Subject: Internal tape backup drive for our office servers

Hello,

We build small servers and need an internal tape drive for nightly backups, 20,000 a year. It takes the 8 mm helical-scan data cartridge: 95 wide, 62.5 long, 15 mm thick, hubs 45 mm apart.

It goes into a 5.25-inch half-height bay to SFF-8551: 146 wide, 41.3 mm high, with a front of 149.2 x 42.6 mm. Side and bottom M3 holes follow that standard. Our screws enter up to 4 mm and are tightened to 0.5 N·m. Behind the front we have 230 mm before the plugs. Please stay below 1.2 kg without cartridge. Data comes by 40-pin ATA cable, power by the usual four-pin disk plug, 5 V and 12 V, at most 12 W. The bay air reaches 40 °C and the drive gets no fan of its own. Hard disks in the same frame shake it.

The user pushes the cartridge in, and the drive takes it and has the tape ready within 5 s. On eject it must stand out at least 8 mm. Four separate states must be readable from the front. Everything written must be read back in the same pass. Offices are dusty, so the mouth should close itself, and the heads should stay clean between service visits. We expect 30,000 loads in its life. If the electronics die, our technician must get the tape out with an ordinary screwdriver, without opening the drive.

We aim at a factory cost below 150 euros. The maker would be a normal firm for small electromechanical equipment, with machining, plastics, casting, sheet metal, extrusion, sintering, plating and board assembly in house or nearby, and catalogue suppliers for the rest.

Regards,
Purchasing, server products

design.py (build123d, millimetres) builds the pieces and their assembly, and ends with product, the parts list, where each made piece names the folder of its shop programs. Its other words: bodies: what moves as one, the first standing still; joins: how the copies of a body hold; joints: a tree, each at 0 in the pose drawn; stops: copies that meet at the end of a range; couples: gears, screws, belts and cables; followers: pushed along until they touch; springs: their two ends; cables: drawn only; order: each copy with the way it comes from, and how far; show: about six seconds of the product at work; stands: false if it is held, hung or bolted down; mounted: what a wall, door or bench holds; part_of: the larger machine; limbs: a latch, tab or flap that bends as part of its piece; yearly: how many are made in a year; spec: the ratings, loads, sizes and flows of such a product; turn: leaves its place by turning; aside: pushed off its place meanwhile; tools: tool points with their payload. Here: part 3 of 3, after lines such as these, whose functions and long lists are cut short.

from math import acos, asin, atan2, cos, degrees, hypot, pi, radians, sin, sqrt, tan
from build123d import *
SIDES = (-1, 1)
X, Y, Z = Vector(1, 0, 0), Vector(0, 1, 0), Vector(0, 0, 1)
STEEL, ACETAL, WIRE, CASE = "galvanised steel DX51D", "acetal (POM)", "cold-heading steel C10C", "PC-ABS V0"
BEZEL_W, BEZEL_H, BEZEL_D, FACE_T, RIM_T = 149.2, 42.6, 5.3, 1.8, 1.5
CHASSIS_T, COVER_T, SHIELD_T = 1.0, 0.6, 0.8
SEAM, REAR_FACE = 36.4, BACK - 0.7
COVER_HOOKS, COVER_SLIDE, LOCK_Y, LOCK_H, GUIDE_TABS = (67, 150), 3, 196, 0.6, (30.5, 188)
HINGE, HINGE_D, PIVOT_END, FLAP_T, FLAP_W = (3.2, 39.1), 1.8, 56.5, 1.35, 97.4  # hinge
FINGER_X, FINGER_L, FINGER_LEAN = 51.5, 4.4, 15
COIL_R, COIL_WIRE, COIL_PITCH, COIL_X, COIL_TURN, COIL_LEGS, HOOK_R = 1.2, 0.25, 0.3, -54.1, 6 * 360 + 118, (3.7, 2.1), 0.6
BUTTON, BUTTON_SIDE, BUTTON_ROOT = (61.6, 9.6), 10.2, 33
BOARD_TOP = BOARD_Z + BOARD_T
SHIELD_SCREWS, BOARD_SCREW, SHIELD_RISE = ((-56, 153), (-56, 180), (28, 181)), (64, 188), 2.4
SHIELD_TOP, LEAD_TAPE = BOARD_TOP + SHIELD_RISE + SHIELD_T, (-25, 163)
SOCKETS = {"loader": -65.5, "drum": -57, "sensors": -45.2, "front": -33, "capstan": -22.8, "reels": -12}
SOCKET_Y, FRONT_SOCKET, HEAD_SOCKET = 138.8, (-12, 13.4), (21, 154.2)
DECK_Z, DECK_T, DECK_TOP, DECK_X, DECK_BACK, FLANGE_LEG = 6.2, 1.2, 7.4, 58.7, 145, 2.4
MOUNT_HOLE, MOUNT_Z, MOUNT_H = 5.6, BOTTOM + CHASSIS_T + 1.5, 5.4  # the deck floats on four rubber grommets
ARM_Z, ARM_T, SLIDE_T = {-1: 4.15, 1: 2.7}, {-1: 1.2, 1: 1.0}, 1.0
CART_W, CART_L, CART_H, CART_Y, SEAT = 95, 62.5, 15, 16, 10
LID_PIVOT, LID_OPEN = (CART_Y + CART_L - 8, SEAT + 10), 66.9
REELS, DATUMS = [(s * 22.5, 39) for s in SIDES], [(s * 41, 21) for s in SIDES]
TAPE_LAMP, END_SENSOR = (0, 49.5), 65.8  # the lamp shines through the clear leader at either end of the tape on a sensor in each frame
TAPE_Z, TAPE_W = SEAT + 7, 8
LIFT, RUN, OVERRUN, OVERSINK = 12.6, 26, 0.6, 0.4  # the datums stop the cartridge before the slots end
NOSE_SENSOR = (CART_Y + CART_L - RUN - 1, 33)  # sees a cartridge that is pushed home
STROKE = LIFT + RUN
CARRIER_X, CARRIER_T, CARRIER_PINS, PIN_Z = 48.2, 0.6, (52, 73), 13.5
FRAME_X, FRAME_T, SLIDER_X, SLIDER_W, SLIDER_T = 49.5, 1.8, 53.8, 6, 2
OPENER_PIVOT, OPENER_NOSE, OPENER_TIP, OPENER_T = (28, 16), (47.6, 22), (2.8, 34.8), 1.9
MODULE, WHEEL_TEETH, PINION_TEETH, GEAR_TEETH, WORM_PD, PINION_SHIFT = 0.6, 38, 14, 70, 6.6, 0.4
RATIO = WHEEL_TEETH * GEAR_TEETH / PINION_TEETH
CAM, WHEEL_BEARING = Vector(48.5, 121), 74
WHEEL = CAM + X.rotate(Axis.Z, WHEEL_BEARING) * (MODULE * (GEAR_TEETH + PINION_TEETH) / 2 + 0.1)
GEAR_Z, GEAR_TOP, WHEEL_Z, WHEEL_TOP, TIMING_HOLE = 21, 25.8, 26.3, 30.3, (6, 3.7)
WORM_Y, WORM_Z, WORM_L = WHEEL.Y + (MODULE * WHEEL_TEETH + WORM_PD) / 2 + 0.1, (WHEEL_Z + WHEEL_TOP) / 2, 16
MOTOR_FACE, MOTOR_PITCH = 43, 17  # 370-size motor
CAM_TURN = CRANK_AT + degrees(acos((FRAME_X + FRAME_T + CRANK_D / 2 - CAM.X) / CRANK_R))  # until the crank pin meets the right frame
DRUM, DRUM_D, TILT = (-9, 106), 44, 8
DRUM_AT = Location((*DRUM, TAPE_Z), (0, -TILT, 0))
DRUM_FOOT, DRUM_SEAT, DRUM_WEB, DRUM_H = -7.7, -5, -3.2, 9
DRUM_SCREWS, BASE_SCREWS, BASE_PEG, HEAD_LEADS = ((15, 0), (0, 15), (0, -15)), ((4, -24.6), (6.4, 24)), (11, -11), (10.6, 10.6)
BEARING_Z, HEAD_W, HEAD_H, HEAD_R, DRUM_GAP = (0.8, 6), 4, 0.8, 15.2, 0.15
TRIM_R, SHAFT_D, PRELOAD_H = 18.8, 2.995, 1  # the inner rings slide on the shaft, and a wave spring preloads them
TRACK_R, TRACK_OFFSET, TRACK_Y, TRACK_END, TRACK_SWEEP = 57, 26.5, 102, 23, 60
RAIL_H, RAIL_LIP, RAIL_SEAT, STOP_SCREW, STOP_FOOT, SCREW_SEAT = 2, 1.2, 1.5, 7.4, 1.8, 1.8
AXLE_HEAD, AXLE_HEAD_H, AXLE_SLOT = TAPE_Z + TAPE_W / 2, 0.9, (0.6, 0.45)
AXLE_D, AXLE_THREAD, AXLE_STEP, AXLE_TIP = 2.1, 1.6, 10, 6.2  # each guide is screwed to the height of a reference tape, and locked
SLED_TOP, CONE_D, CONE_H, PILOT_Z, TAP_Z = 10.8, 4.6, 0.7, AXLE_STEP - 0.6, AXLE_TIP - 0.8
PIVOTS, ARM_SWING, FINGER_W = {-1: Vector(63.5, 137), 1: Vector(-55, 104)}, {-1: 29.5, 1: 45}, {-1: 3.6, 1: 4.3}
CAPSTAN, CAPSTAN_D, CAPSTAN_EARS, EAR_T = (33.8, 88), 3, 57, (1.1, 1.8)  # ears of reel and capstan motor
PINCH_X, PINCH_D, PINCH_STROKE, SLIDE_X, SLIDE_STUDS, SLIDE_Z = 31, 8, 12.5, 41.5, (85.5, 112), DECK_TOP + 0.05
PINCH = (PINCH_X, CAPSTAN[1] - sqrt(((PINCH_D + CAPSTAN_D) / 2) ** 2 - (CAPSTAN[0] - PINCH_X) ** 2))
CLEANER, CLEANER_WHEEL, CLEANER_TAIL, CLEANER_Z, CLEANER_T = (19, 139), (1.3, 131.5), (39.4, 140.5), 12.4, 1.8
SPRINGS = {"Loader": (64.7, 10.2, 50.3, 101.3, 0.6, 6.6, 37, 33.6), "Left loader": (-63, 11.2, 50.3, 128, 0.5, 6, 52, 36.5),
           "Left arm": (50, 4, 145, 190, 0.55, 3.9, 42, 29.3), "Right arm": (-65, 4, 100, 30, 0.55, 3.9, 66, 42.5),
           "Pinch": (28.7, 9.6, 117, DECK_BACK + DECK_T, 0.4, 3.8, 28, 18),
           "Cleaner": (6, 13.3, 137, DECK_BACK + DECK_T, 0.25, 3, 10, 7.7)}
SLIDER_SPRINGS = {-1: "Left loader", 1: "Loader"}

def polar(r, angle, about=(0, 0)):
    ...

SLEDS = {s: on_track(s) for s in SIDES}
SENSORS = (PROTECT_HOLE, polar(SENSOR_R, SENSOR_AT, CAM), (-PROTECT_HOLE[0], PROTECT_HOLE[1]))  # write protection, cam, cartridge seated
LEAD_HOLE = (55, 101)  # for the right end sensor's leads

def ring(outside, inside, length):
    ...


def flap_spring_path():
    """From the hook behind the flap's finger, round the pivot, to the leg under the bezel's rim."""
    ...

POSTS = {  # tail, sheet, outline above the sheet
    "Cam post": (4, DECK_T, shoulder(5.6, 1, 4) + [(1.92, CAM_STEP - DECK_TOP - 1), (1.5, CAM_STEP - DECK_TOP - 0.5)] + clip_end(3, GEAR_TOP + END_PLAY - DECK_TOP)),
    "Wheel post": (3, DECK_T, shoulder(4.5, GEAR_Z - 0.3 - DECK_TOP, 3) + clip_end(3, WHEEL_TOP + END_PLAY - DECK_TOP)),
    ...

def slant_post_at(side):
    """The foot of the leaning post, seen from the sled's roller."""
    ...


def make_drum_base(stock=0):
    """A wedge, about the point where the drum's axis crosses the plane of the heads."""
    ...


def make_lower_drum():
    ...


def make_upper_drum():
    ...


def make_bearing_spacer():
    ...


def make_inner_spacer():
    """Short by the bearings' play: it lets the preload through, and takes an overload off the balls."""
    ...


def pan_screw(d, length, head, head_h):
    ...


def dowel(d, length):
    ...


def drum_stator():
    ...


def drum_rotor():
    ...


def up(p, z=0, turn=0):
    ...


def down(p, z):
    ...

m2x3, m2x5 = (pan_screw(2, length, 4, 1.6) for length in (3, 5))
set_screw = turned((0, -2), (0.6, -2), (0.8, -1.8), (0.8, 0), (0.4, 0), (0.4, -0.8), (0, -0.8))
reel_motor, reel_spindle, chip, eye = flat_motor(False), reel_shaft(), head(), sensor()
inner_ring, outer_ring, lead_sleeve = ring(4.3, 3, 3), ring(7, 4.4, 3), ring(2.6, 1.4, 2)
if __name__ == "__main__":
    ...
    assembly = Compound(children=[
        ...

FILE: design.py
        up(DRUM, TAPE_Z) * make_drum_base(),  # Drum base-1
        *[up(Vector(DRUM) + p, DECK_TOP + SCREW_SEAT) * m2x3 for p in BASE_SCREWS],  # Base screw, thread lock
        DRUM_AT * make_lower_drum(),  # Lower drum-1
        *[DRUM_AT * up(p, DRUM_WEB) * m2x5 for p in DRUM_SCREWS],  # Drum screw, thread lock

        DRUM_AT * up(HEAD_LEADS, DRUM_SEAT) * lead_sleeve,  # Lead sleeve-1
        up(LEAD_HOLE, DECK_Z - 0.4) * lead_sleeve,  # Lead sleeve-2
        DRUM_AT * Pos(0, 0, -8) * dowel(SHAFT_D, 22),  # Drum shaft-1
        DRUM_AT * make_upper_drum(),  # Upper drum-1
        *[DRUM_AT * Pos(0, 0, z) * inner_ring for z in BEARING_Z],  # Bearing inner
        *[DRUM_AT * Pos(0, 0, z) * outer_ring for z in BEARING_Z],  # Bearing outer
        DRUM_AT * Pos(0, 0, BEARING_Z[0] + 3) * make_bearing_spacer(),  # Bearing spacer-1
        DRUM_AT * Pos(0, 0, BEARING_Z[0] + 3) * make_inner_spacer(),  # Inner spacer-1
        DRUM_AT * Pos(0, 0, DRUM_WEB) * ring(24, 12, 1.55),  # Transformer stator-1
        DRUM_AT * Pos(0, 0, -1.55) * ring(24, 12, 1.55),  # Transformer rotor-1
        *[DRUM_AT * Rot(0, 0, 90 * k) * chip for k in range(4)],  # Head
        *[DRUM_AT * down(polar(HEAD_R, 90 * k), 0) * pan_screw(1.6, 3, 3.2, 1.3) for k in range(4)],  # Head screw, thread lock
        *[DRUM_AT * up(polar(TRIM_R, 90 * k), HEAD_H + 2) * set_screw for k in range(4)],  # Height screw, thread lock
        DRUM_AT * Pos(0, 0, DRUM_H) * ring(4.2, 3.1, PRELOAD_H),  # Preload washer-1
        DRUM_AT * drum_rotor(),  # Drum rotor-1
        DRUM_AT * drum_stator(),  # Drum stator-1
    ])


def copies(name, *numbers):
    return [f"{name}-{k}" for k in numbers or (1,)]


def made(material, finish, *names, **more):
    return {name: {"folder": name.lower().replace(" ", "_").replace("-", "_"), "material": material, "finish": finish, **more} for name in names}


def bought(what, finish, material, *names, **more):
    return {name: {"bought": what, "finish": finish, "material": material, **more} for name in names}


def tapped(d, pitch, start, end):
    return {"male": False, "d": d, "pitch": pitch, "from": start, "to": end}


def screw_thread(d, pitch, shank, length):
    return {"male": True, "d": d, "pitch": pitch, "from": [0, 0, -shank], "to": [0, 0, -shank - length]}


def hinge(name, on, at, axis=Z, **more):
    return {"name": name, "type": "hinge", "on": on, "moves": name, "at": Vector(at), "axis": axis, **more}


def slide(name, on, at, axis, low, high, **more):
    return {"name": name, "type": "slide", "on": on, "moves": name, "at": Vector(at), "axis": axis, "range": [low, high], **more}


def pull_spring(name, copy):
    x, z, front, rear, *_ = SPRINGS[name]
    return {"copy": copy, "from": ["slider" if name in SLIDER_SPRINGS.values() else name.lower(), [x, front, z]], "to": ["case", [x, rear, z]]}


def put(names, way=Z, travel=40):
    return {"put": names if isinstance(names, list) else [names], "from": way, "travel": travel}


def wire(d, finish, *points):
    way = [Vector(p) for p in points]
    headings = [(way[min(k + 1, len(way) - 1)] - way[max(k - 1, 0)]).normalized() for k in range(len(way))]
    return {"d": d, "finish": finish, "through": [["case", p, heading] for p, heading in zip(way, headings)]}


def cable(socket, d, finish, *points, pin=0):
    """From a motor, sensor or board to its socket on the main board, `pin` beside that socket's middle."""
    x = SOCKETS[socket] + pin
    return wire(d, finish, *points, (x, SOCKET_Y, BOARD_TOP + 8), (x, SOCKET_Y, BOARD_TOP + 4.3))


def loom(lane, start):
    """Taped under the front of the deck, clear of the arms, from x = start; then up the left wall and back above the loader."""
    y, x, z = LANES[lane], -68.6 + 1.8 * (lane % 2), 26.5 + 1.8 * (lane // 2)
    return [*[(k, y, LOOM_Z) for k in (start, -52, -64) if k <= start], (-69, y, 9), (-69, y, 20), (x, 32, z), (x, 46, z), (x, 110, z), (x + 1, 124, z), (x + 10, 131, z - 2)]


def end_sensor_lead(side):
    """Between frame and slider, under the carrier's rear pin."""
    return [(side * x, y, z) for x, y, z in ((FRAME_X + FRAME_T, END_SENSOR, TAPE_Z), (52.4, END_SENSOR, 14.5), (52.4, 68, 11.6), (52.5, 73, 11.1), (53.2, 90, 11.2), (53.3, 97, 11.2))]


def on_drum(*p):
    return (DRUM_AT * Pos(*p)).position


DRUM_AXIS = Z.rotate(Axis.Y, -TILT)
PINCH_PARTS = ("Pinch slide-1", "Pinch post-1", "Pinch sleeve-1", "Pinch tyre-1", "Pinch clip-1")
EJECTED, LOOM_Z, LANES = CAM_TURN * RATIO, 4.4, (17.8, 19.1, 20.4, 21.6)
SIDE_RUN = [(56, y, LOOM_Z) for y in (105, 95, 60, 30)]
CASE_BLACK = "#35332d plastic"
spring_tip, spring_corner, spring_first = flap_spring_path()
spring_foot = (spring_first + (spring_first - spring_corner).normalized() * COIL_LEGS[1]).rotate(Axis.X, -COIL_TURN) - X * COIL_PITCH * COIL_TURN / 360

product = {
    "name": "Internal half-height 8 mm helical-scan tape drive",
    "yearly": 20000,
    "part_of": "computer",
    "stands": False,
    "mounted": ["Chassis-1"],
    "pieces": {
        **made(STEEL, "zinc steel", "Chassis", "Floor nut", "Cover", "Shield", "Deck", "Bridge", "Left arm", "Right arm"),
        **made("stainless steel 304", "stainless steel", "Carrier", "Pinch slide"),
        **made("stainless spring steel 301", "stainless steel", "Hold-down plate", flexible=True),
        **made(CASE, CASE_BLACK, "Bezel", "Flap", "Eject button"),
        **made("PC", "#44463c plastic", "Light pipe"),
        **made(CASE, "black plastic", "Left frame", "Right frame"),
        **made("PBT-GF30", "black plastic", "Left slider", "Right slider"),
        **made(ACETAL, "black plastic", "Guide rail", "Flap opener", "Worm", "Reel table"),
        **made(ACETAL, "black plastic", "Lid guard", set=True),
        **made(ACETAL, "white plastic", "Cam gear", "Cam", "End stop", "Cleaner arm", "Guide roller"),
        **made("PA6", "white plastic", "Worm wheel"),
        **made("zinc", "zinc", "Drum base"),
        **made("zinc", "nickel", "Left sled", "Right sled", threads=[tapped(AXLE_THREAD, 0.35, (0, 0, PILOT_Z), (0, 0, TAP_Z))]),
        **made("aluminium A380", "polished aluminium", "Lower drum", "Upper drum"),
        **made("brass C360", "brass", "Pinch sleeve", "Bearing spacer", "Inner spacer", "Arm spacer", "Guide flange"),
        **made("brass C260", "brass", "Arm bush", set=True),
        **made("rubber CR", "black rubber", "Pinch tyre"),
        **made("foam", "white foam", "Cleaning wheel"),
        **made(WIRE, "nickel", "Opener pin", "Cleaner axle"),
        **made(WIRE, "nickel", "Guide axle", threads=[screw_thread(AXLE_THREAD, 0.35, AXLE_HEAD - AXLE_STEP, AXLE_STEP - AXLE_TIP)]),
        **made(WIRE, "nickel", *POSTS, set=True),
        **made("spring steel", "steel", "Loader spring", "Left loader spring", "Arm spring", "Right arm spring", "Pinch spring", "Cleaner spring"),
        **made("spring steel", "steel", "Flap spring", flexible=True),
        **made("FR4", "green", "Main board", "Front board"),
        **bought("8 mm data cartridge", "#2b2724 plastic", "ABS", "Cartridge", grams=65),
        **bought("8 mm data cartridge", "#2b2724 plastic", "ABS", "Cartridge lid", grams=4),
        **bought("DC motor 370 12 V 1.5 W 5600 rpm, knurled shaft", "zinc steel", "steel", "Loading motor", grams=48,
                 threads=[tapped(3, 0.5, (s * MOTOR_PITCH / 2, 0, 0), (s * MOTOR_PITCH / 2, 0, -4)) for s in SIDES]),
        **bought("DC motor 370 12 V 1.5 W 5600 rpm, knurled shaft", "steel", "steel", "Loading motor shaft", grams=1),
        **bought("brushless capstan motor 5 V 0.6 W with Hall driver and FG tacho", "zinc steel", "steel", "Capstan motor", grams=14),
        **bought("brushless capstan motor 5 V 0.6 W with Hall driver and FG tacho", "steel", "hardened steel", "Capstan", grams=1.5),
        **bought("flat brushless reel motor 5 V 0.5 W with Hall driver and FG tacho, flatted and knurled shaft", "zinc steel", "steel", "Reel motor", grams=9),
        **bought("flat brushless reel motor 5 V 0.5 W with Hall driver and FG tacho, flatted and knurled shaft", "steel", "steel", "Reel motor shaft", grams=0.25),
        **bought("frameless brushless drum motor 5 V 1 W with Hall driver, FG tacho and PG index", "zinc steel", "steel", "Drum stator", grams=15),
        **bought("frameless brushless drum motor 5 V 1 W with Hall driver, FG tacho and PG index", "copper", "steel", "Drum rotor", grams=14),
        **bought("rotary transformer 24 mm, 4 channels", "dark grey", "ferrite", "Transformer stator", "Transformer rotor", grams=2.5),
        **bought("thread-forming screw for plastics 1.8 x 5", "zinc steel", "steel", "Front screw", threads=[screw_thread(1.8, -0.8, 0, 5)]),
        **bought("thread-forming screw for plastics 2.5 x 6", "zinc steel", "steel", "Drive screw", threads=[screw_thread(2.5, -1, 0, 6)]),
        **bought("wafer-head screw M2 x 3, head 4.5 x 0.6", "zinc steel", "steel", "Rail screw, thread lock", threads=[screw_thread(2, 0.4, 0, 3)]),
        **bought("shoulder screw M3, shoulder 4 x 5.4, head 6.2", "zinc steel", "steel", "Deck screw", threads=[screw_thread(3, 0.5, MOUNT_H, 2.4)]),
        **bought("damping grommet 4 x 8 x 5.4 for 1.2 sheet", "black rubber", "rubber", "Deck grommet"),
        **bought("nylon glide, head 4 x 0.8, ribbed peg 2.1", "white plastic", "PA6", "Arm shoe"),
        **bought("ground stainless shaft 3 g5 x 22", "steel", "stainless steel 420", "Drum shaft"),
        **bought("wave washer for bearing 683, 3.1 x 4.2, 4 N at 1 high", "steel", "spring steel", "Preload washer", grams=0.01),
        **bought("infrared tape-end lamp 5 V 0.05 W, two side beams", "clear", "PC", "Tape lamp", grams=0.1),
        **bought("infrared phototransistor 5 V 0.01 W", "black plastic", "PBT", "End sensor", grams=0.1),
        **bought("acetate cloth adhesive tape 15 wide", "#2b2724 plastic", "fabric", "Lead tape", grams=0.1),
        **bought("rubber cable sleeve 1.4 x 2.6 x 2", "black rubber", "rubber", "Lead sleeve"),
        **bought("light wave washer 3.2 x 6 x 0.1, 4 N at 0.55 high", "steel", "spring steel", "Arm washer", grams=0.02),
        **bought("ferrite tape head on its base", "brass", "ferrite", "Head", grams=0.1),
        **bought("reflective photo sensor 5 V 0.05 W", "black plastic", "PBT", "Sensor", grams=0.1),
        **bought("tactile switch 5.2 x 5.2 x 2.5, 1.6 N", "black plastic", "PA6", "Eject switch", "Switch plunger"),
        **bought("green LED 0805, 10 mA", "clear", "PC", "Front lamp", grams=0.01),
        **bought("ATA box header 2 x 20 without pin 20, 2.54 mm, right angle", "black plastic", "PBT", "Data header", grams=6),
        **bought("pin header 2 x 3, 2.54 mm, right angle", "black plastic", "PBT", "Jumper header", grams=0.6),
        **bought("pin header 2 x 4, 2 mm, right angle", "black plastic", "PBT", "Service header", grams=0.5),
        **bought("disk drive power header, 4 pins, 5.08 mm", "black plastic", "PA6", "Power header", grams=3),
        **{name: {"bought": what} for what, names in {
            "CLINCH M3": ["Deck nut"], "STANDOFF M3x10": ["Board standoff"], "ISO7045 M3x6": ["Board screw"],
            "ISO7045 M3x4": ["Motor screw, thread lock"], "ISO7045 M2x3": ["Ear screw, thread lock", "Base screw, thread lock"],
            "ISO7045 M2x5": ["Stop screw, thread lock", "Drum screw, thread lock"], "TAPPING 2.2x6.5": ["Frame screw", "Bridge screw"],
            "ISO7045 M1.6x3": ["Head screw, thread lock"], "ISO4026 M1.6x2": ["Height screw, thread lock"],
            "DIN6799 2.3": ["Post clip"], "DIN6799 1.5": ["Pinch clip"],
            "ISO2338 2x5": ["Left drive pin"], "ISO2338 2x8": ["Right drive pin"], "BEARING 683": ["Bearing inner", "Bearing outer"]}.items() for name in names},
        "Slant post": {"bought": "ISO2338 1.5x14", "material": "stainless steel 303"},
    },
    "bodies": {
        "case": ["Chassis-1"],
        "worm": ["Worm-1", "Loading motor shaft-1", "Drive screw-1"],
        "wheel": ["Worm wheel-1"],
        "cam": ["Cam-1", "Cam gear-1"],
        "slider": ["Right slider-1", "Left slider-1", "Bridge-1", "Lid guard-1", *copies("Bridge screw", 1, 2, 3, 4)],
        "carrier": ["Carrier-1", "Hold-down plate-1", *copies("Carrier pin", 1, 2, 3, 4)],
        "cartridge": ["Cartridge-1"],
        "lid": ["Cartridge lid-1"],
        "opener": ["Flap opener-1"],
        "flap": ["Flap-1"],
        "left arm": ["Left arm-1", "Left pivot-1", "Follower pin-1", "Pusher pin-1", "Arm shoe-1"],
        "right arm": ["Right arm-1"],
        "left sled": ["Left sled-1", "Slant post-1", "Guide axle-1", "Guide flange-1", "Left drive pin-1"],
        "left roller": ["Guide roller-1"],
        "right sled": ["Right sled-1", "Slant post-2", "Guide axle-2", "Guide flange-2", "Right drive pin-1"],
        "right roller": ["Guide roller-2"],
        "pinch": ["Pinch slide-1", "Pinch post-1", "Pinch clip-1"],
        "pinch roller": ["Pinch sleeve-1", "Pinch tyre-1"],
        "capstan": ["Capstan-1"],
        "supply reel": ["Reel table-1", "Reel motor shaft-1"],
        "take-up reel": ["Reel table-2", "Reel motor shaft-2"],
        "cleaner": ["Cleaner arm-1", "Cleaner axle-1"],
        "cleaning wheel": ["Guide roller-3", "Cleaning wheel-1"],
        "drum": ["Upper drum-1", "Drum rotor-1", "Transformer rotor-1", "Bearing spacer-1", *copies("Bearing outer", 1, 2),
                 *[c for name in ("Head", "Head screw, thread lock", "Height screw, thread lock") for c in copies(name, 1, 2, 3, 4)]],
    },

    "joins": [
        *[[c, "Chassis-1", "press"] for c in copies("Deck nut", 1, 2, 3, 4) + copies("Board standoff", 1, 2, 3, 4)],  # self-clinching
        *[[c, "Chassis-1", "weld"] for c in copies("Floor nut", 1, 2, 3, 4)],  # projection welds
        *[[f"{name} header-1", "Main board-1", "solder"] for name in ("Data", "Jumper", "Service", "Power")],
        ["Eject switch-1", "Front board-1", "solder"],
        *[[c, "Front board-1", "solder"] for c in copies("Front lamp", 1, 2, 3, 4)],
        ["Lead tape-1", "Shield-1", "glue"],
        ["Cover-1", "Chassis-1", "snap"],  # four bayonet hooks hold it down, and two teeth snap in against sliding back
        ["Bezel-1", "Chassis-1", "snap"],
        ["Eject button-1", "Bezel-1", "weld"],  # ultrasonic; the energy director is not drawn
        *[[c, "Deck-1", "stake"] for c in ("Cam post-1", "Wheel post-1", "Cleaner post-1", "Arm bush-1", "Right pivot-1", "Release pin-1")],
        *[[c, "Deck-1", "stake"] for name in ("Datum pin", "Height pin", "Stud") for c in copies(name, 1, 2)],
        *[[c, "Left arm-1", "stake"] for c in ("Left pivot-1", "Follower pin-1", "Pusher pin-1")],
        ["Arm shoe-1", "Left arm-1", "press"],
        *[[f"{name} drive pin-1", f"{name} sled-1", "press"] for name in ("Left", "Right")],
        *[[c, "Carrier-1", "stake"] for c in copies("Carrier pin", 1, 2, 3, 4)],
        ["Pinch post-1", "Pinch slide-1", "stake"],
        *[[c, "Deck-1", "glue"] for c in (*copies("Sensor", 1, 2, 3), "Tape lamp-1")],
        *[[c, "Left frame-1", "glue"] for c in ("Sensor-4", "End sensor-1")],
        ["End sensor-2", "Right frame-1", "glue"],
        ["Hold-down plate-1", "Carrier-1", "weld"],
        ["Lid guard-1", "Bridge-1", "stake"],
        ["Opener pin-1", "Right frame-1", "press"],
        ["Worm-1", "Loading motor shaft-1", "press"],
        ["Cam gear-1", "Cam-1", "press"],  # a light fit: the flats drive and the clip holds
        *[[f"Slant post-{k}", sled, "press"] for k, sled in ((1, "Left sled-1"), (2, "Right sled-1"))],
        *[[f"Guide axle-{k}", sled, "glue"] for k, sled in ((1, "Left sled-1"), (2, "Right sled-1"))],  # thread lock, once the height is set
        *[[f"Guide flange-{k}", f"Guide axle-{k}", "press"] for k in (1, 2)],
        *[[f"Reel table-{k}", f"Reel motor shaft-{k}", "press"] for k in (1, 2)],
        ["Pinch tyre-1", "Pinch sleeve-1", "press"],
        ["Cleaner axle-1", "Cleaner arm-1", "press"],
        ["Cleaning wheel-1", "Guide roller-3", "press"],
        *[[c, "Drum shaft-1", "press"] for c in ("Lower drum-1", "Drum stator-1")],
        *[[c, "Upper drum-1", "press"] for c in copies("Bearing outer", 1, 2)],
        *[[c, "Upper drum-1", "glue"] for c in ("Drum rotor-1", "Transformer rotor-1")],
        ["Transformer stator-1", "Lower drum-1", "glue"],
        ["Lead sleeve-1", "Lower drum-1", "press"],
        ["Lead sleeve-2", "Deck-1", "press"],
    ],
    "joints": [
        hinge("worm", "case", (WHEEL.X, WORM_Y, WORM_Z), X, range=[0, EJECTED]),  # at 0 the cam sensor stops the motor, within the cam's dwell
        hinge("wheel", "case", WHEEL + Z * WHEEL_Z),
        hinge("cam", "case", CAM + Z * GEAR_Z),
        slide("slider", "case", (0, CARRIER_PINS[1], SEAT), Y, -STROKE - OVERRUN, 0),
        slide("carrier", "slider", (0, CARRIER_PINS[0], PIN_Z), (Y + Z).normalized(), 0, LIFT * sqrt(2) + 0.2),
        slide("cartridge", "carrier", (0, CART_Y, SEAT), -Y, 0, 70, comes_out=True, after={"worm": EJECTED}, holds_by=["Hold-down plate-1", "Cartridge-1"]),
        hinge("lid", "cartridge", (0, *LID_PIVOT), X, range=[-LID_OPEN, 1]),
        hinge("opener", "case", (FINGER_X, *OPENER_PIVOT), -X, range=[0, 8.5]),
        hinge("flap", "case", (0, *HINGE), X, range=[0, 92]),
        hinge("left arm", "case", PIVOTS[-1] + Z * ARM_Z[-1], range=[0, ARM_SWING[-1] + 0.5]),
        hinge("right arm", "case", PIVOTS[1] + Z * ARM_Z[1], -Z, range=[0, ARM_SWING[1] + 0.5]),
        hinge("left sled", "case", (DRUM[0] + TRACK_OFFSET, TRACK_Y, DECK_TOP), -Z, range=[-TRACK_SWEEP - 0.3, 0]),
        hinge("right sled", "case", (DRUM[0] - TRACK_OFFSET, TRACK_Y, DECK_TOP), range=[-TRACK_SWEEP - 0.3, 0]),
        *[hinge(f"{name} roller", f"{name} sled", SLEDS[s] + Z * TAPE_Z) for s, name in ((-1, "left"), (1, "right"))],
        slide("pinch", "case", (SLIDE_X, SLIDE_STUDS[0], SLIDE_Z), Y, -PINCH_STROKE - 0.3, 0),
        hinge("pinch roller", "pinch", (*PINCH, TAPE_Z)),
        hinge("capstan", "case", (*CAPSTAN, TAPE_Z)),
        hinge("supply reel", "case", (*REELS[0], SEAT)),
        hinge("take-up reel", "case", (*REELS[1], SEAT)),
        hinge("cleaner", "case", (*CLEANER, CLEANER_Z), range=[0, 7]),
        hinge("cleaning wheel", "cleaner", (*CLEANER_WHEEL, TAPE_Z)),
        hinge("drum", "case", (*DRUM, TAPE_Z), DRUM_AXIS),
    ],
    "limbs": [{"name": "eject", "of": "Eject button-1", "box": [[BUTTON[0] - 9, -1, 0], [BUTTON[0] + 9, 4, BUTTON_ROOT - 3.2]],
               "at": [BUTTON[0], FACE_T + 0.6, BUTTON_ROOT - 3.2], "axis": X, "range": [0, 1.1], "with": ["Switch plunger-1"]}],
    "stops": [
        {"joint": "cam", "at": -CAM_TURN, "between": ["Cam-1", "Right frame-1"]},
        {"joint": "cleaner", "at": 0, "between": ["Cleaner arm-1", "Deck-1"]},
        {"joint": "carrier", "at": 0, "between": ["Cartridge-1", "Height pin-2"]},
        {"joint": "slider", "at": 0, "between": ["Carrier pin-3", "Right frame-1"]},  # wedged there once the cartridge has landed
        {"joint": "flap", "at": 0, "between": ["Flap-1", "Bezel-1"]},
        {"joint": "left sled", "at": 0, "between": ["Left sled-1", "End stop-1"]},
        {"joint": "right sled", "at": 0, "between": ["Right sled-1", "End stop-2"]},
        {"joint": "pinch", "at": 0, "between": ["Pinch tyre-1", "Capstan-1"]},
    ],
    "couples": [
        {"follows": "wheel", "drive": "worm", "ratio": 1 / WHEEL_TEETH, "between": ["Worm wheel-1", "Worm-1"]},
        {"follows": "cam", "drive": "wheel", "ratio": -PINION_TEETH / GEAR_TEETH, "between": ["Cam gear-1", "Worm wheel-1"]},
        {"follows": "pinch roller", "drive": "capstan", "between": ["Pinch tyre-1", "Capstan-1"], "friction": True},
    ],
    "followers": [
        {"joint": "left arm", "between": ["Follower pin-1", "Cam-1"], "toward": -1},
        {"joint": "right arm", "between": ["Right arm-1", "Pusher pin-1"], "toward": -1},
        # a sled has no spring of its own: the arm's finger pushes its keel in and its drive pin out
        {"joint": "left sled", "between": ["Left drive pin-1", "Left arm-1"], "toward": 1},
        {"joint": "right sled", "between": ["Right drive pin-1", "Right arm-1"], "toward": 1},
        {"joint": "pinch", "between": ["Pinch slide-1", "Left arm-1"], "toward": 1},
        {"joint": "cleaner", "between": ["Cleaner arm-1", "Cam-1"], "toward": -1},
        {"joint": "slider", "between": ["Right slider-1", "Cam-1"], "toward": 1},
        {"joint": "carrier", "between": ["Carrier pin-1", "Left frame-1"], "toward": -1},  # the slots of both frames guide the pins both ways
        {"joint": "lid", "between": ["Cartridge lid-1", "Right frame-1"], "toward": -1},  # shut by the cartridge's own spring
        {"joint": "opener", "between": ["Flap opener-1", "Right slider-1"], "toward": -1},
        {"joint": "flap", "between": ["Flap-1", "Flap opener-1", "Cartridge-1", "Cartridge lid-1"], "toward": -1},
    ],
    "springs": [
        pull_spring("Loader", "Loader spring-1"), pull_spring("Left loader", "Left loader spring-1"),
        pull_spring("Left arm", "Arm spring-1"), pull_spring("Right arm", "Right arm spring-1"),
        pull_spring("Pinch", "Pinch spring-1"), pull_spring("Cleaner", "Cleaner spring-1"),
        {"copy": "Flap spring-1", "from": ["flap", spring_tip + (0, *HINGE)], "to": ["case", spring_foot + (0, *HINGE)]},
    ],
    "cables": [
        *[{"d": 0.15, "finish": "copper", "through": [["drum", on_drum(polar(r, 90 * k + s * turn) + Z * z)] for r, turn, z in ((18, 5, -0.1), (15.2, 9, -0.5), (12, 9, -0.6))]}
          for k in range(4) for s in SIDES],
        *[cable("loader", 0.8, colour, (MOTOR_FACE - 33.4, WORM_Y + s * 9, WORM_Z), (3, WORM_Y + 3 + s * 4, WORM_Z - 4),
                *[(LEAD_TAPE[0] + x, LEAD_TAPE[1] + 0.45 * s, SHIELD_TOP + z) for x, z in ((17, 1.6), (9, 0.5), (0, 0.5), (-9, 0.5), (-17, 1.4))],
                (-60, 158 + s, 21), (-65.5 - s, 146, 23), pin=-0.6 * s)
          for s, colour in ((-1, "black rubber"), (1, "white rubber"))],
        *[cable("drum", 0.9, "white plastic", on_drum(k, 23.5, DRUM_H + 5.7), on_drum(k, 31, DRUM_H + 5.7), (-22, 147 + k, 27), (-46, 148 + k, 25), (SOCKETS["drum"] - k, 143, 24), pin=-k)
          for k in (-2.5, -1.5, -0.5, 0.5, 1.5, 2.5)],
        *[wire(0.6, "grey rubber", on_drum(8.5 + s, 8.5 - s, DRUM_WEB + 1), *[on_drum(HEAD_LEADS[0] + s, HEAD_LEADS[1] - s, z) for z in (-2.4, -4, -8)],
               (5.5 + s, 121, 8.6), (3.5 + s, 129, 8.2), (3 + s, 139, 8.2), (9, 143 - s, 8.4), (17, 145 - s, 9),
               *[(HEAD_SOCKET[0] + 4 * s, y, z) for y, z in ((146.5, 12.4), (150, BOARD_TOP + 1))]) for s in (-0.22, 0.22)],
        cable("front", 1.2, "grey rubber", *[(FRONT_SOCKET[0], y, z) for y, z in ((4.2, 16), (5.4, 18.4), (7.85, 16.8), (7.85, 12), (7.9, 8), (8.2, 5.5))], (-13, 11, LOOM_Z), *loom(0, -22)),
        cable("capstan", 1.2, "red rubber", (CAPSTAN[0] + 4, CAPSTAN[1] - 10.2, 3.5), (38.5, 70, LOOM_Z), (38.5, 28, LOOM_Z), *loom(1, 31)),
        cable("reels", 1.2, "red rubber", (REELS[0][0] - 11, REELS[0][1], 3.5), (-39, 36, LOOM_Z), *loom(2, -47), pin=-2),
        cable("reels", 1.2, "red rubber", (REELS[1][0] - 11, REELS[1][1], 3.5), (7, 35, LOOM_Z), *loom(2, -4), pin=2),
        *[cable("sensors", 0.9, "blue rubber", (*p, DECK_TOP), (*p, 5), *loom(3, p[0] - 5)) for p in SENSORS[::2]],
        cable("sensors", 0.9, "blue rubber", (*TAPE_LAMP, DECK_Z), (*TAPE_LAMP, 5), (-4, 42, LOOM_Z), (-5, 30, LOOM_Z), *loom(3, -12)),
        cable("sensors", 0.9, "blue rubber", SENSORS[1] + Z * DECK_TOP, SENSORS[1] + Z * 5, *SIDE_RUN, *loom(3, 46)),
        cable("sensors", 0.7, "blue rubber", *end_sensor_lead(1), *[(*LEAD_HOLE, z) for z in (9.4, 7.4, 6.2, 5.4)], *SIDE_RUN[1:], *loom(3, 46)),
        cable("sensors", 0.7, "blue rubber", *end_sensor_lead(-1), (-52, 112, 14), (-48, 128, 22)),
        cable("sensors", 0.9, "blue rubber", (-FRAME_X - FRAME_T, *NOSE_SENSOR), (-52.4, 54, 33.2), (-52.4, 70, 33.1), (-52.4, 90, 33.1), (-51, 110, 27), (-48, 132, 24)),
        wire(1, "green rubber", (MOTOR_FACE + DECK_T + 1, WORM_Y + 2.6, WORM_Z - MOTOR_PITCH / 2), (48, 170, 19), (58, 182, 18), (*BOARD_SCREW, BOARD_TOP + 2.4)),  # earths the deck
    ],
    "spec": {
        "size": [BEZEL_W, REAR_FACE + 4 * CHASSIS_T, BEZEL_H], "grams": 1130,  # with the cartridge
        "volts": 12, "watts": 10,  # it takes 5 V and 12 V
        "mates": [["Chassis-1", "M3"], ["Floor nut-1", "M3"], ["Chassis-1", "5.25-inch half-height bay, SFF-8551"], ["Data header-1", "ATA 40-pin"], ["Power header-1", "4-pin disk drive power"]],
        "swap": {"pull": -Y, "grip": "Bezel-1", "tools": True},
    },
    "order": [
        {"group": "drum", "steps": [
            put("Drum base-1"), put("Lower drum-1", DRUM_AXIS), put(copies("Drum screw, thread lock", 1, 2, 3), DRUM_AXIS),
            put(["Drum shaft-1", "Transformer stator-1", "Lead sleeve-1"], DRUM_AXIS),
            {"group": "rotor", "steps": [
                put("Upper drum-1"), put(["Transformer rotor-1", *copies("Head", 1, 2, 3, 4)], -DRUM_AXIS),
                put(copies("Head screw, thread lock", 1, 2, 3, 4), -DRUM_AXIS), put(copies("Height screw, thread lock", 1, 2, 3, 4), DRUM_AXIS),
                put(["Bearing inner-1", "Bearing outer-1"], DRUM_AXIS), put(["Bearing spacer-1", "Inner spacer-1"], DRUM_AXIS),
                put(["Bearing inner-2", "Bearing outer-2"], DRUM_AXIS), put("Drum rotor-1", DRUM_AXIS)]},
            put("@rotor", DRUM_AXIS), put("Preload washer-1", DRUM_AXIS), put("Drum stator-1", DRUM_AXIS)]},
        {"group": "arms", "steps": [put("Left arm-1"), put(["Follower pin-1", "Arm shoe-1"]), put("Right arm-1", -Z), put("Pusher pin-1", -Z)]},
        *[{"group": f"guide {k}", "steps": [put(f"Guide axle-{k}"), put(f"Guide roller-{k}", -Z), put(f"Guide flange-{k}", -Z)]} for k in (1, 2)],
        {"group": "motor", "steps": [put(["Loading motor-1", "Loading motor shaft-1"]), put("Worm-1", X), put("Drive screw-1", X)]},
        {"group": "pinch", "steps": [
            put("Pinch slide-1"), put("Pinch post-1"), put("Pinch sleeve-1"), put("Pinch clip-1", -X), put("Pinch tyre-1")]},
        {"group": "cleaner", "steps": [put("Cleaner arm-1"), put("Guide roller-3"), put("Cleaning wheel-1"), put("Cleaner axle-1")]},
        {"group": "carrier", "steps": [
            put("Carrier-1"), put(copies("Carrier pin", 1, 2), -X), put(copies("Carrier pin", 3, 4), X), put("Hold-down plate-1")]},
        {"group": "right frame", "steps": [put("Right frame-1"), put("End sensor-2", X), put("Flap opener-1", X), put("Opener pin-1", X)]},
        {"group": "loader", "steps": [
            put("@carrier"), {**put("Cartridge lid-1", -Y, 70), "turn": {"at": [0, *LID_PIVOT], "axis": X, "angle": -LID_OPEN}}, put("Cartridge-1", -Y, 70),
            put("Left frame-1", -X), put("Sensor-4"), put("End sensor-1", -X), put("@right frame", X), put("Left slider-1", -X), put("Right slider-1", X),
            {"group": "bridge", "steps": [put("Bridge-1"), put("Lid guard-1", -Z)]},
            put("@bridge"), put(copies("Bridge screw", 1, 2), -X), put(copies("Bridge screw", 3, 4), X)]},
        {"group": "deck", "steps": [
            put("Deck-1"), put(["Cam post-1", "Wheel post-1", "Cleaner post-1", "Arm bush-1", "Release pin-1", *copies("Datum pin", 1, 2), *copies("Height pin", 1, 2)]),
            put("@pinch"), put(copies("Stud", 1, 2)), put("Arm spacer-1", -Z), put(copies("Arm washer", 1, 2), -Z), put("@arms", -Z), put("Left pivot-1"), put("Right pivot-1", -Z),
            put([*copies("Sensor", 1, 2, 3), "Tape lamp-1", "Lead sleeve-2"]), put(copies("Deck grommet", 1, 2, 3, 4), -Z),
            {**put(["Capstan motor-1", "Capstan-1"], -Z), "aside": {c: -Y * 8 for c in PINCH_PARTS}},
            put(["Reel motor-1", "Reel motor shaft-1"], -Z), put(["Reel motor-2", "Reel motor shaft-2"], -Z),
            put(copies("Ear screw, thread lock", 1, 2, 3, 4, 5, 6), -Z), put(copies("Reel table", 1, 2)),
            put(["Left sled-1", "Right sled-1"]), put(copies("Guide rail", 1, 2)), *[put(f"Slant post-{k}", Plane(slant_post_at(s)).z_dir) for k, s in enumerate(SIDES, 1)],
            put(["Left drive pin-1", "Right drive pin-1"]), put(copies("End stop", 1, 2)),
            put(copies("Rail screw, thread lock", 1, 2) + copies("Stop screw, thread lock", 1, 2)), put("@guide 1"), put("@guide 2"), put("@drum"), put(copies("Base screw, thread lock", 1, 2)),
            put("Pinch spring-1"), put("@cleaner"), put("Post clip-3", -X, 8), put("Cam-1"), put("@loader"), put(copies("Frame screw", 1, 2, 3, 4), -Z),
            put("Cam gear-1"), put("Worm wheel-1"), put(copies("Post clip", 1, 2), -X, 8),
            put("@motor", Y), put(copies("Motor screw, thread lock", 1, 2), X),
            put(["Loader spring-1", "Left loader spring-1", "Cleaner spring-1"]), put(["Arm spring-1", "Right arm spring-1"], -Z)]},
        {"group": "main board", "steps": [
            put("Main board-1"), put(["Data header-1", "Jumper header-1", "Service header-1"]), put("Power header-1", -Z)]},
        {"group": "front", "steps": [
            put("Bezel-1"), put(["Light pipe-1", "Eject button-1"], Y),
            {"group": "front board", "steps": [put("Front board-1"), put(["Eject switch-1", "Switch plunger-1", *copies("Front lamp", 1, 2, 3, 4)], -Y)]},
            put("@front board", Y), put(copies("Front screw", 1, 2), Y)]},
        {"group": "flap", "steps": [put("Flap-1"), put("Flap spring-1", -X)]},
        put("Chassis-1"), *[put(copies("Floor nut", *ks), way, 10) for ks, way in (((1, 2), -X), ((3, 4), X))], put(copies("Deck nut", 1, 2, 3, 4)), put(copies("Board standoff", 1, 2, 3, 4), -Z),
        put("@main board"), put("Shield-1"), put(copies("Board screw", 1, 2, 3, 4)),
        {"put": ["@deck"], "path": [[0, 0, 1], [0, -46, 0], [0, 0, 45]]}, put(copies("Deck screw", 1, 2, 3, 4)), put("Lead tape-1"),
        put("@flap", Z.rotate(Axis.X, FINGER_LEAN)), put("@front", -Y), {"put": ["Cover-1"], "path": [[0, COVER_SLIDE, 0], [0, 0, 25]]},
    ],
    "show": [
        {"light": True, "seconds": 0.4},
        {"move": {"drum": 1440, "capstan": 720, "left roller": -600, "right roller": -600, "supply reel": -120, "take-up reel": -120}, "seconds": 1.2, "steady": True},
        {"move": {"eject": 1.1}, "seconds": 0.3}, {"move": {"eject": 0}, "seconds": 0.3},
        {"move": {"worm": EJECTED}, "seconds": 2.5}, {"move": {"worm": 0}, "seconds": 2.5},
    ],
}
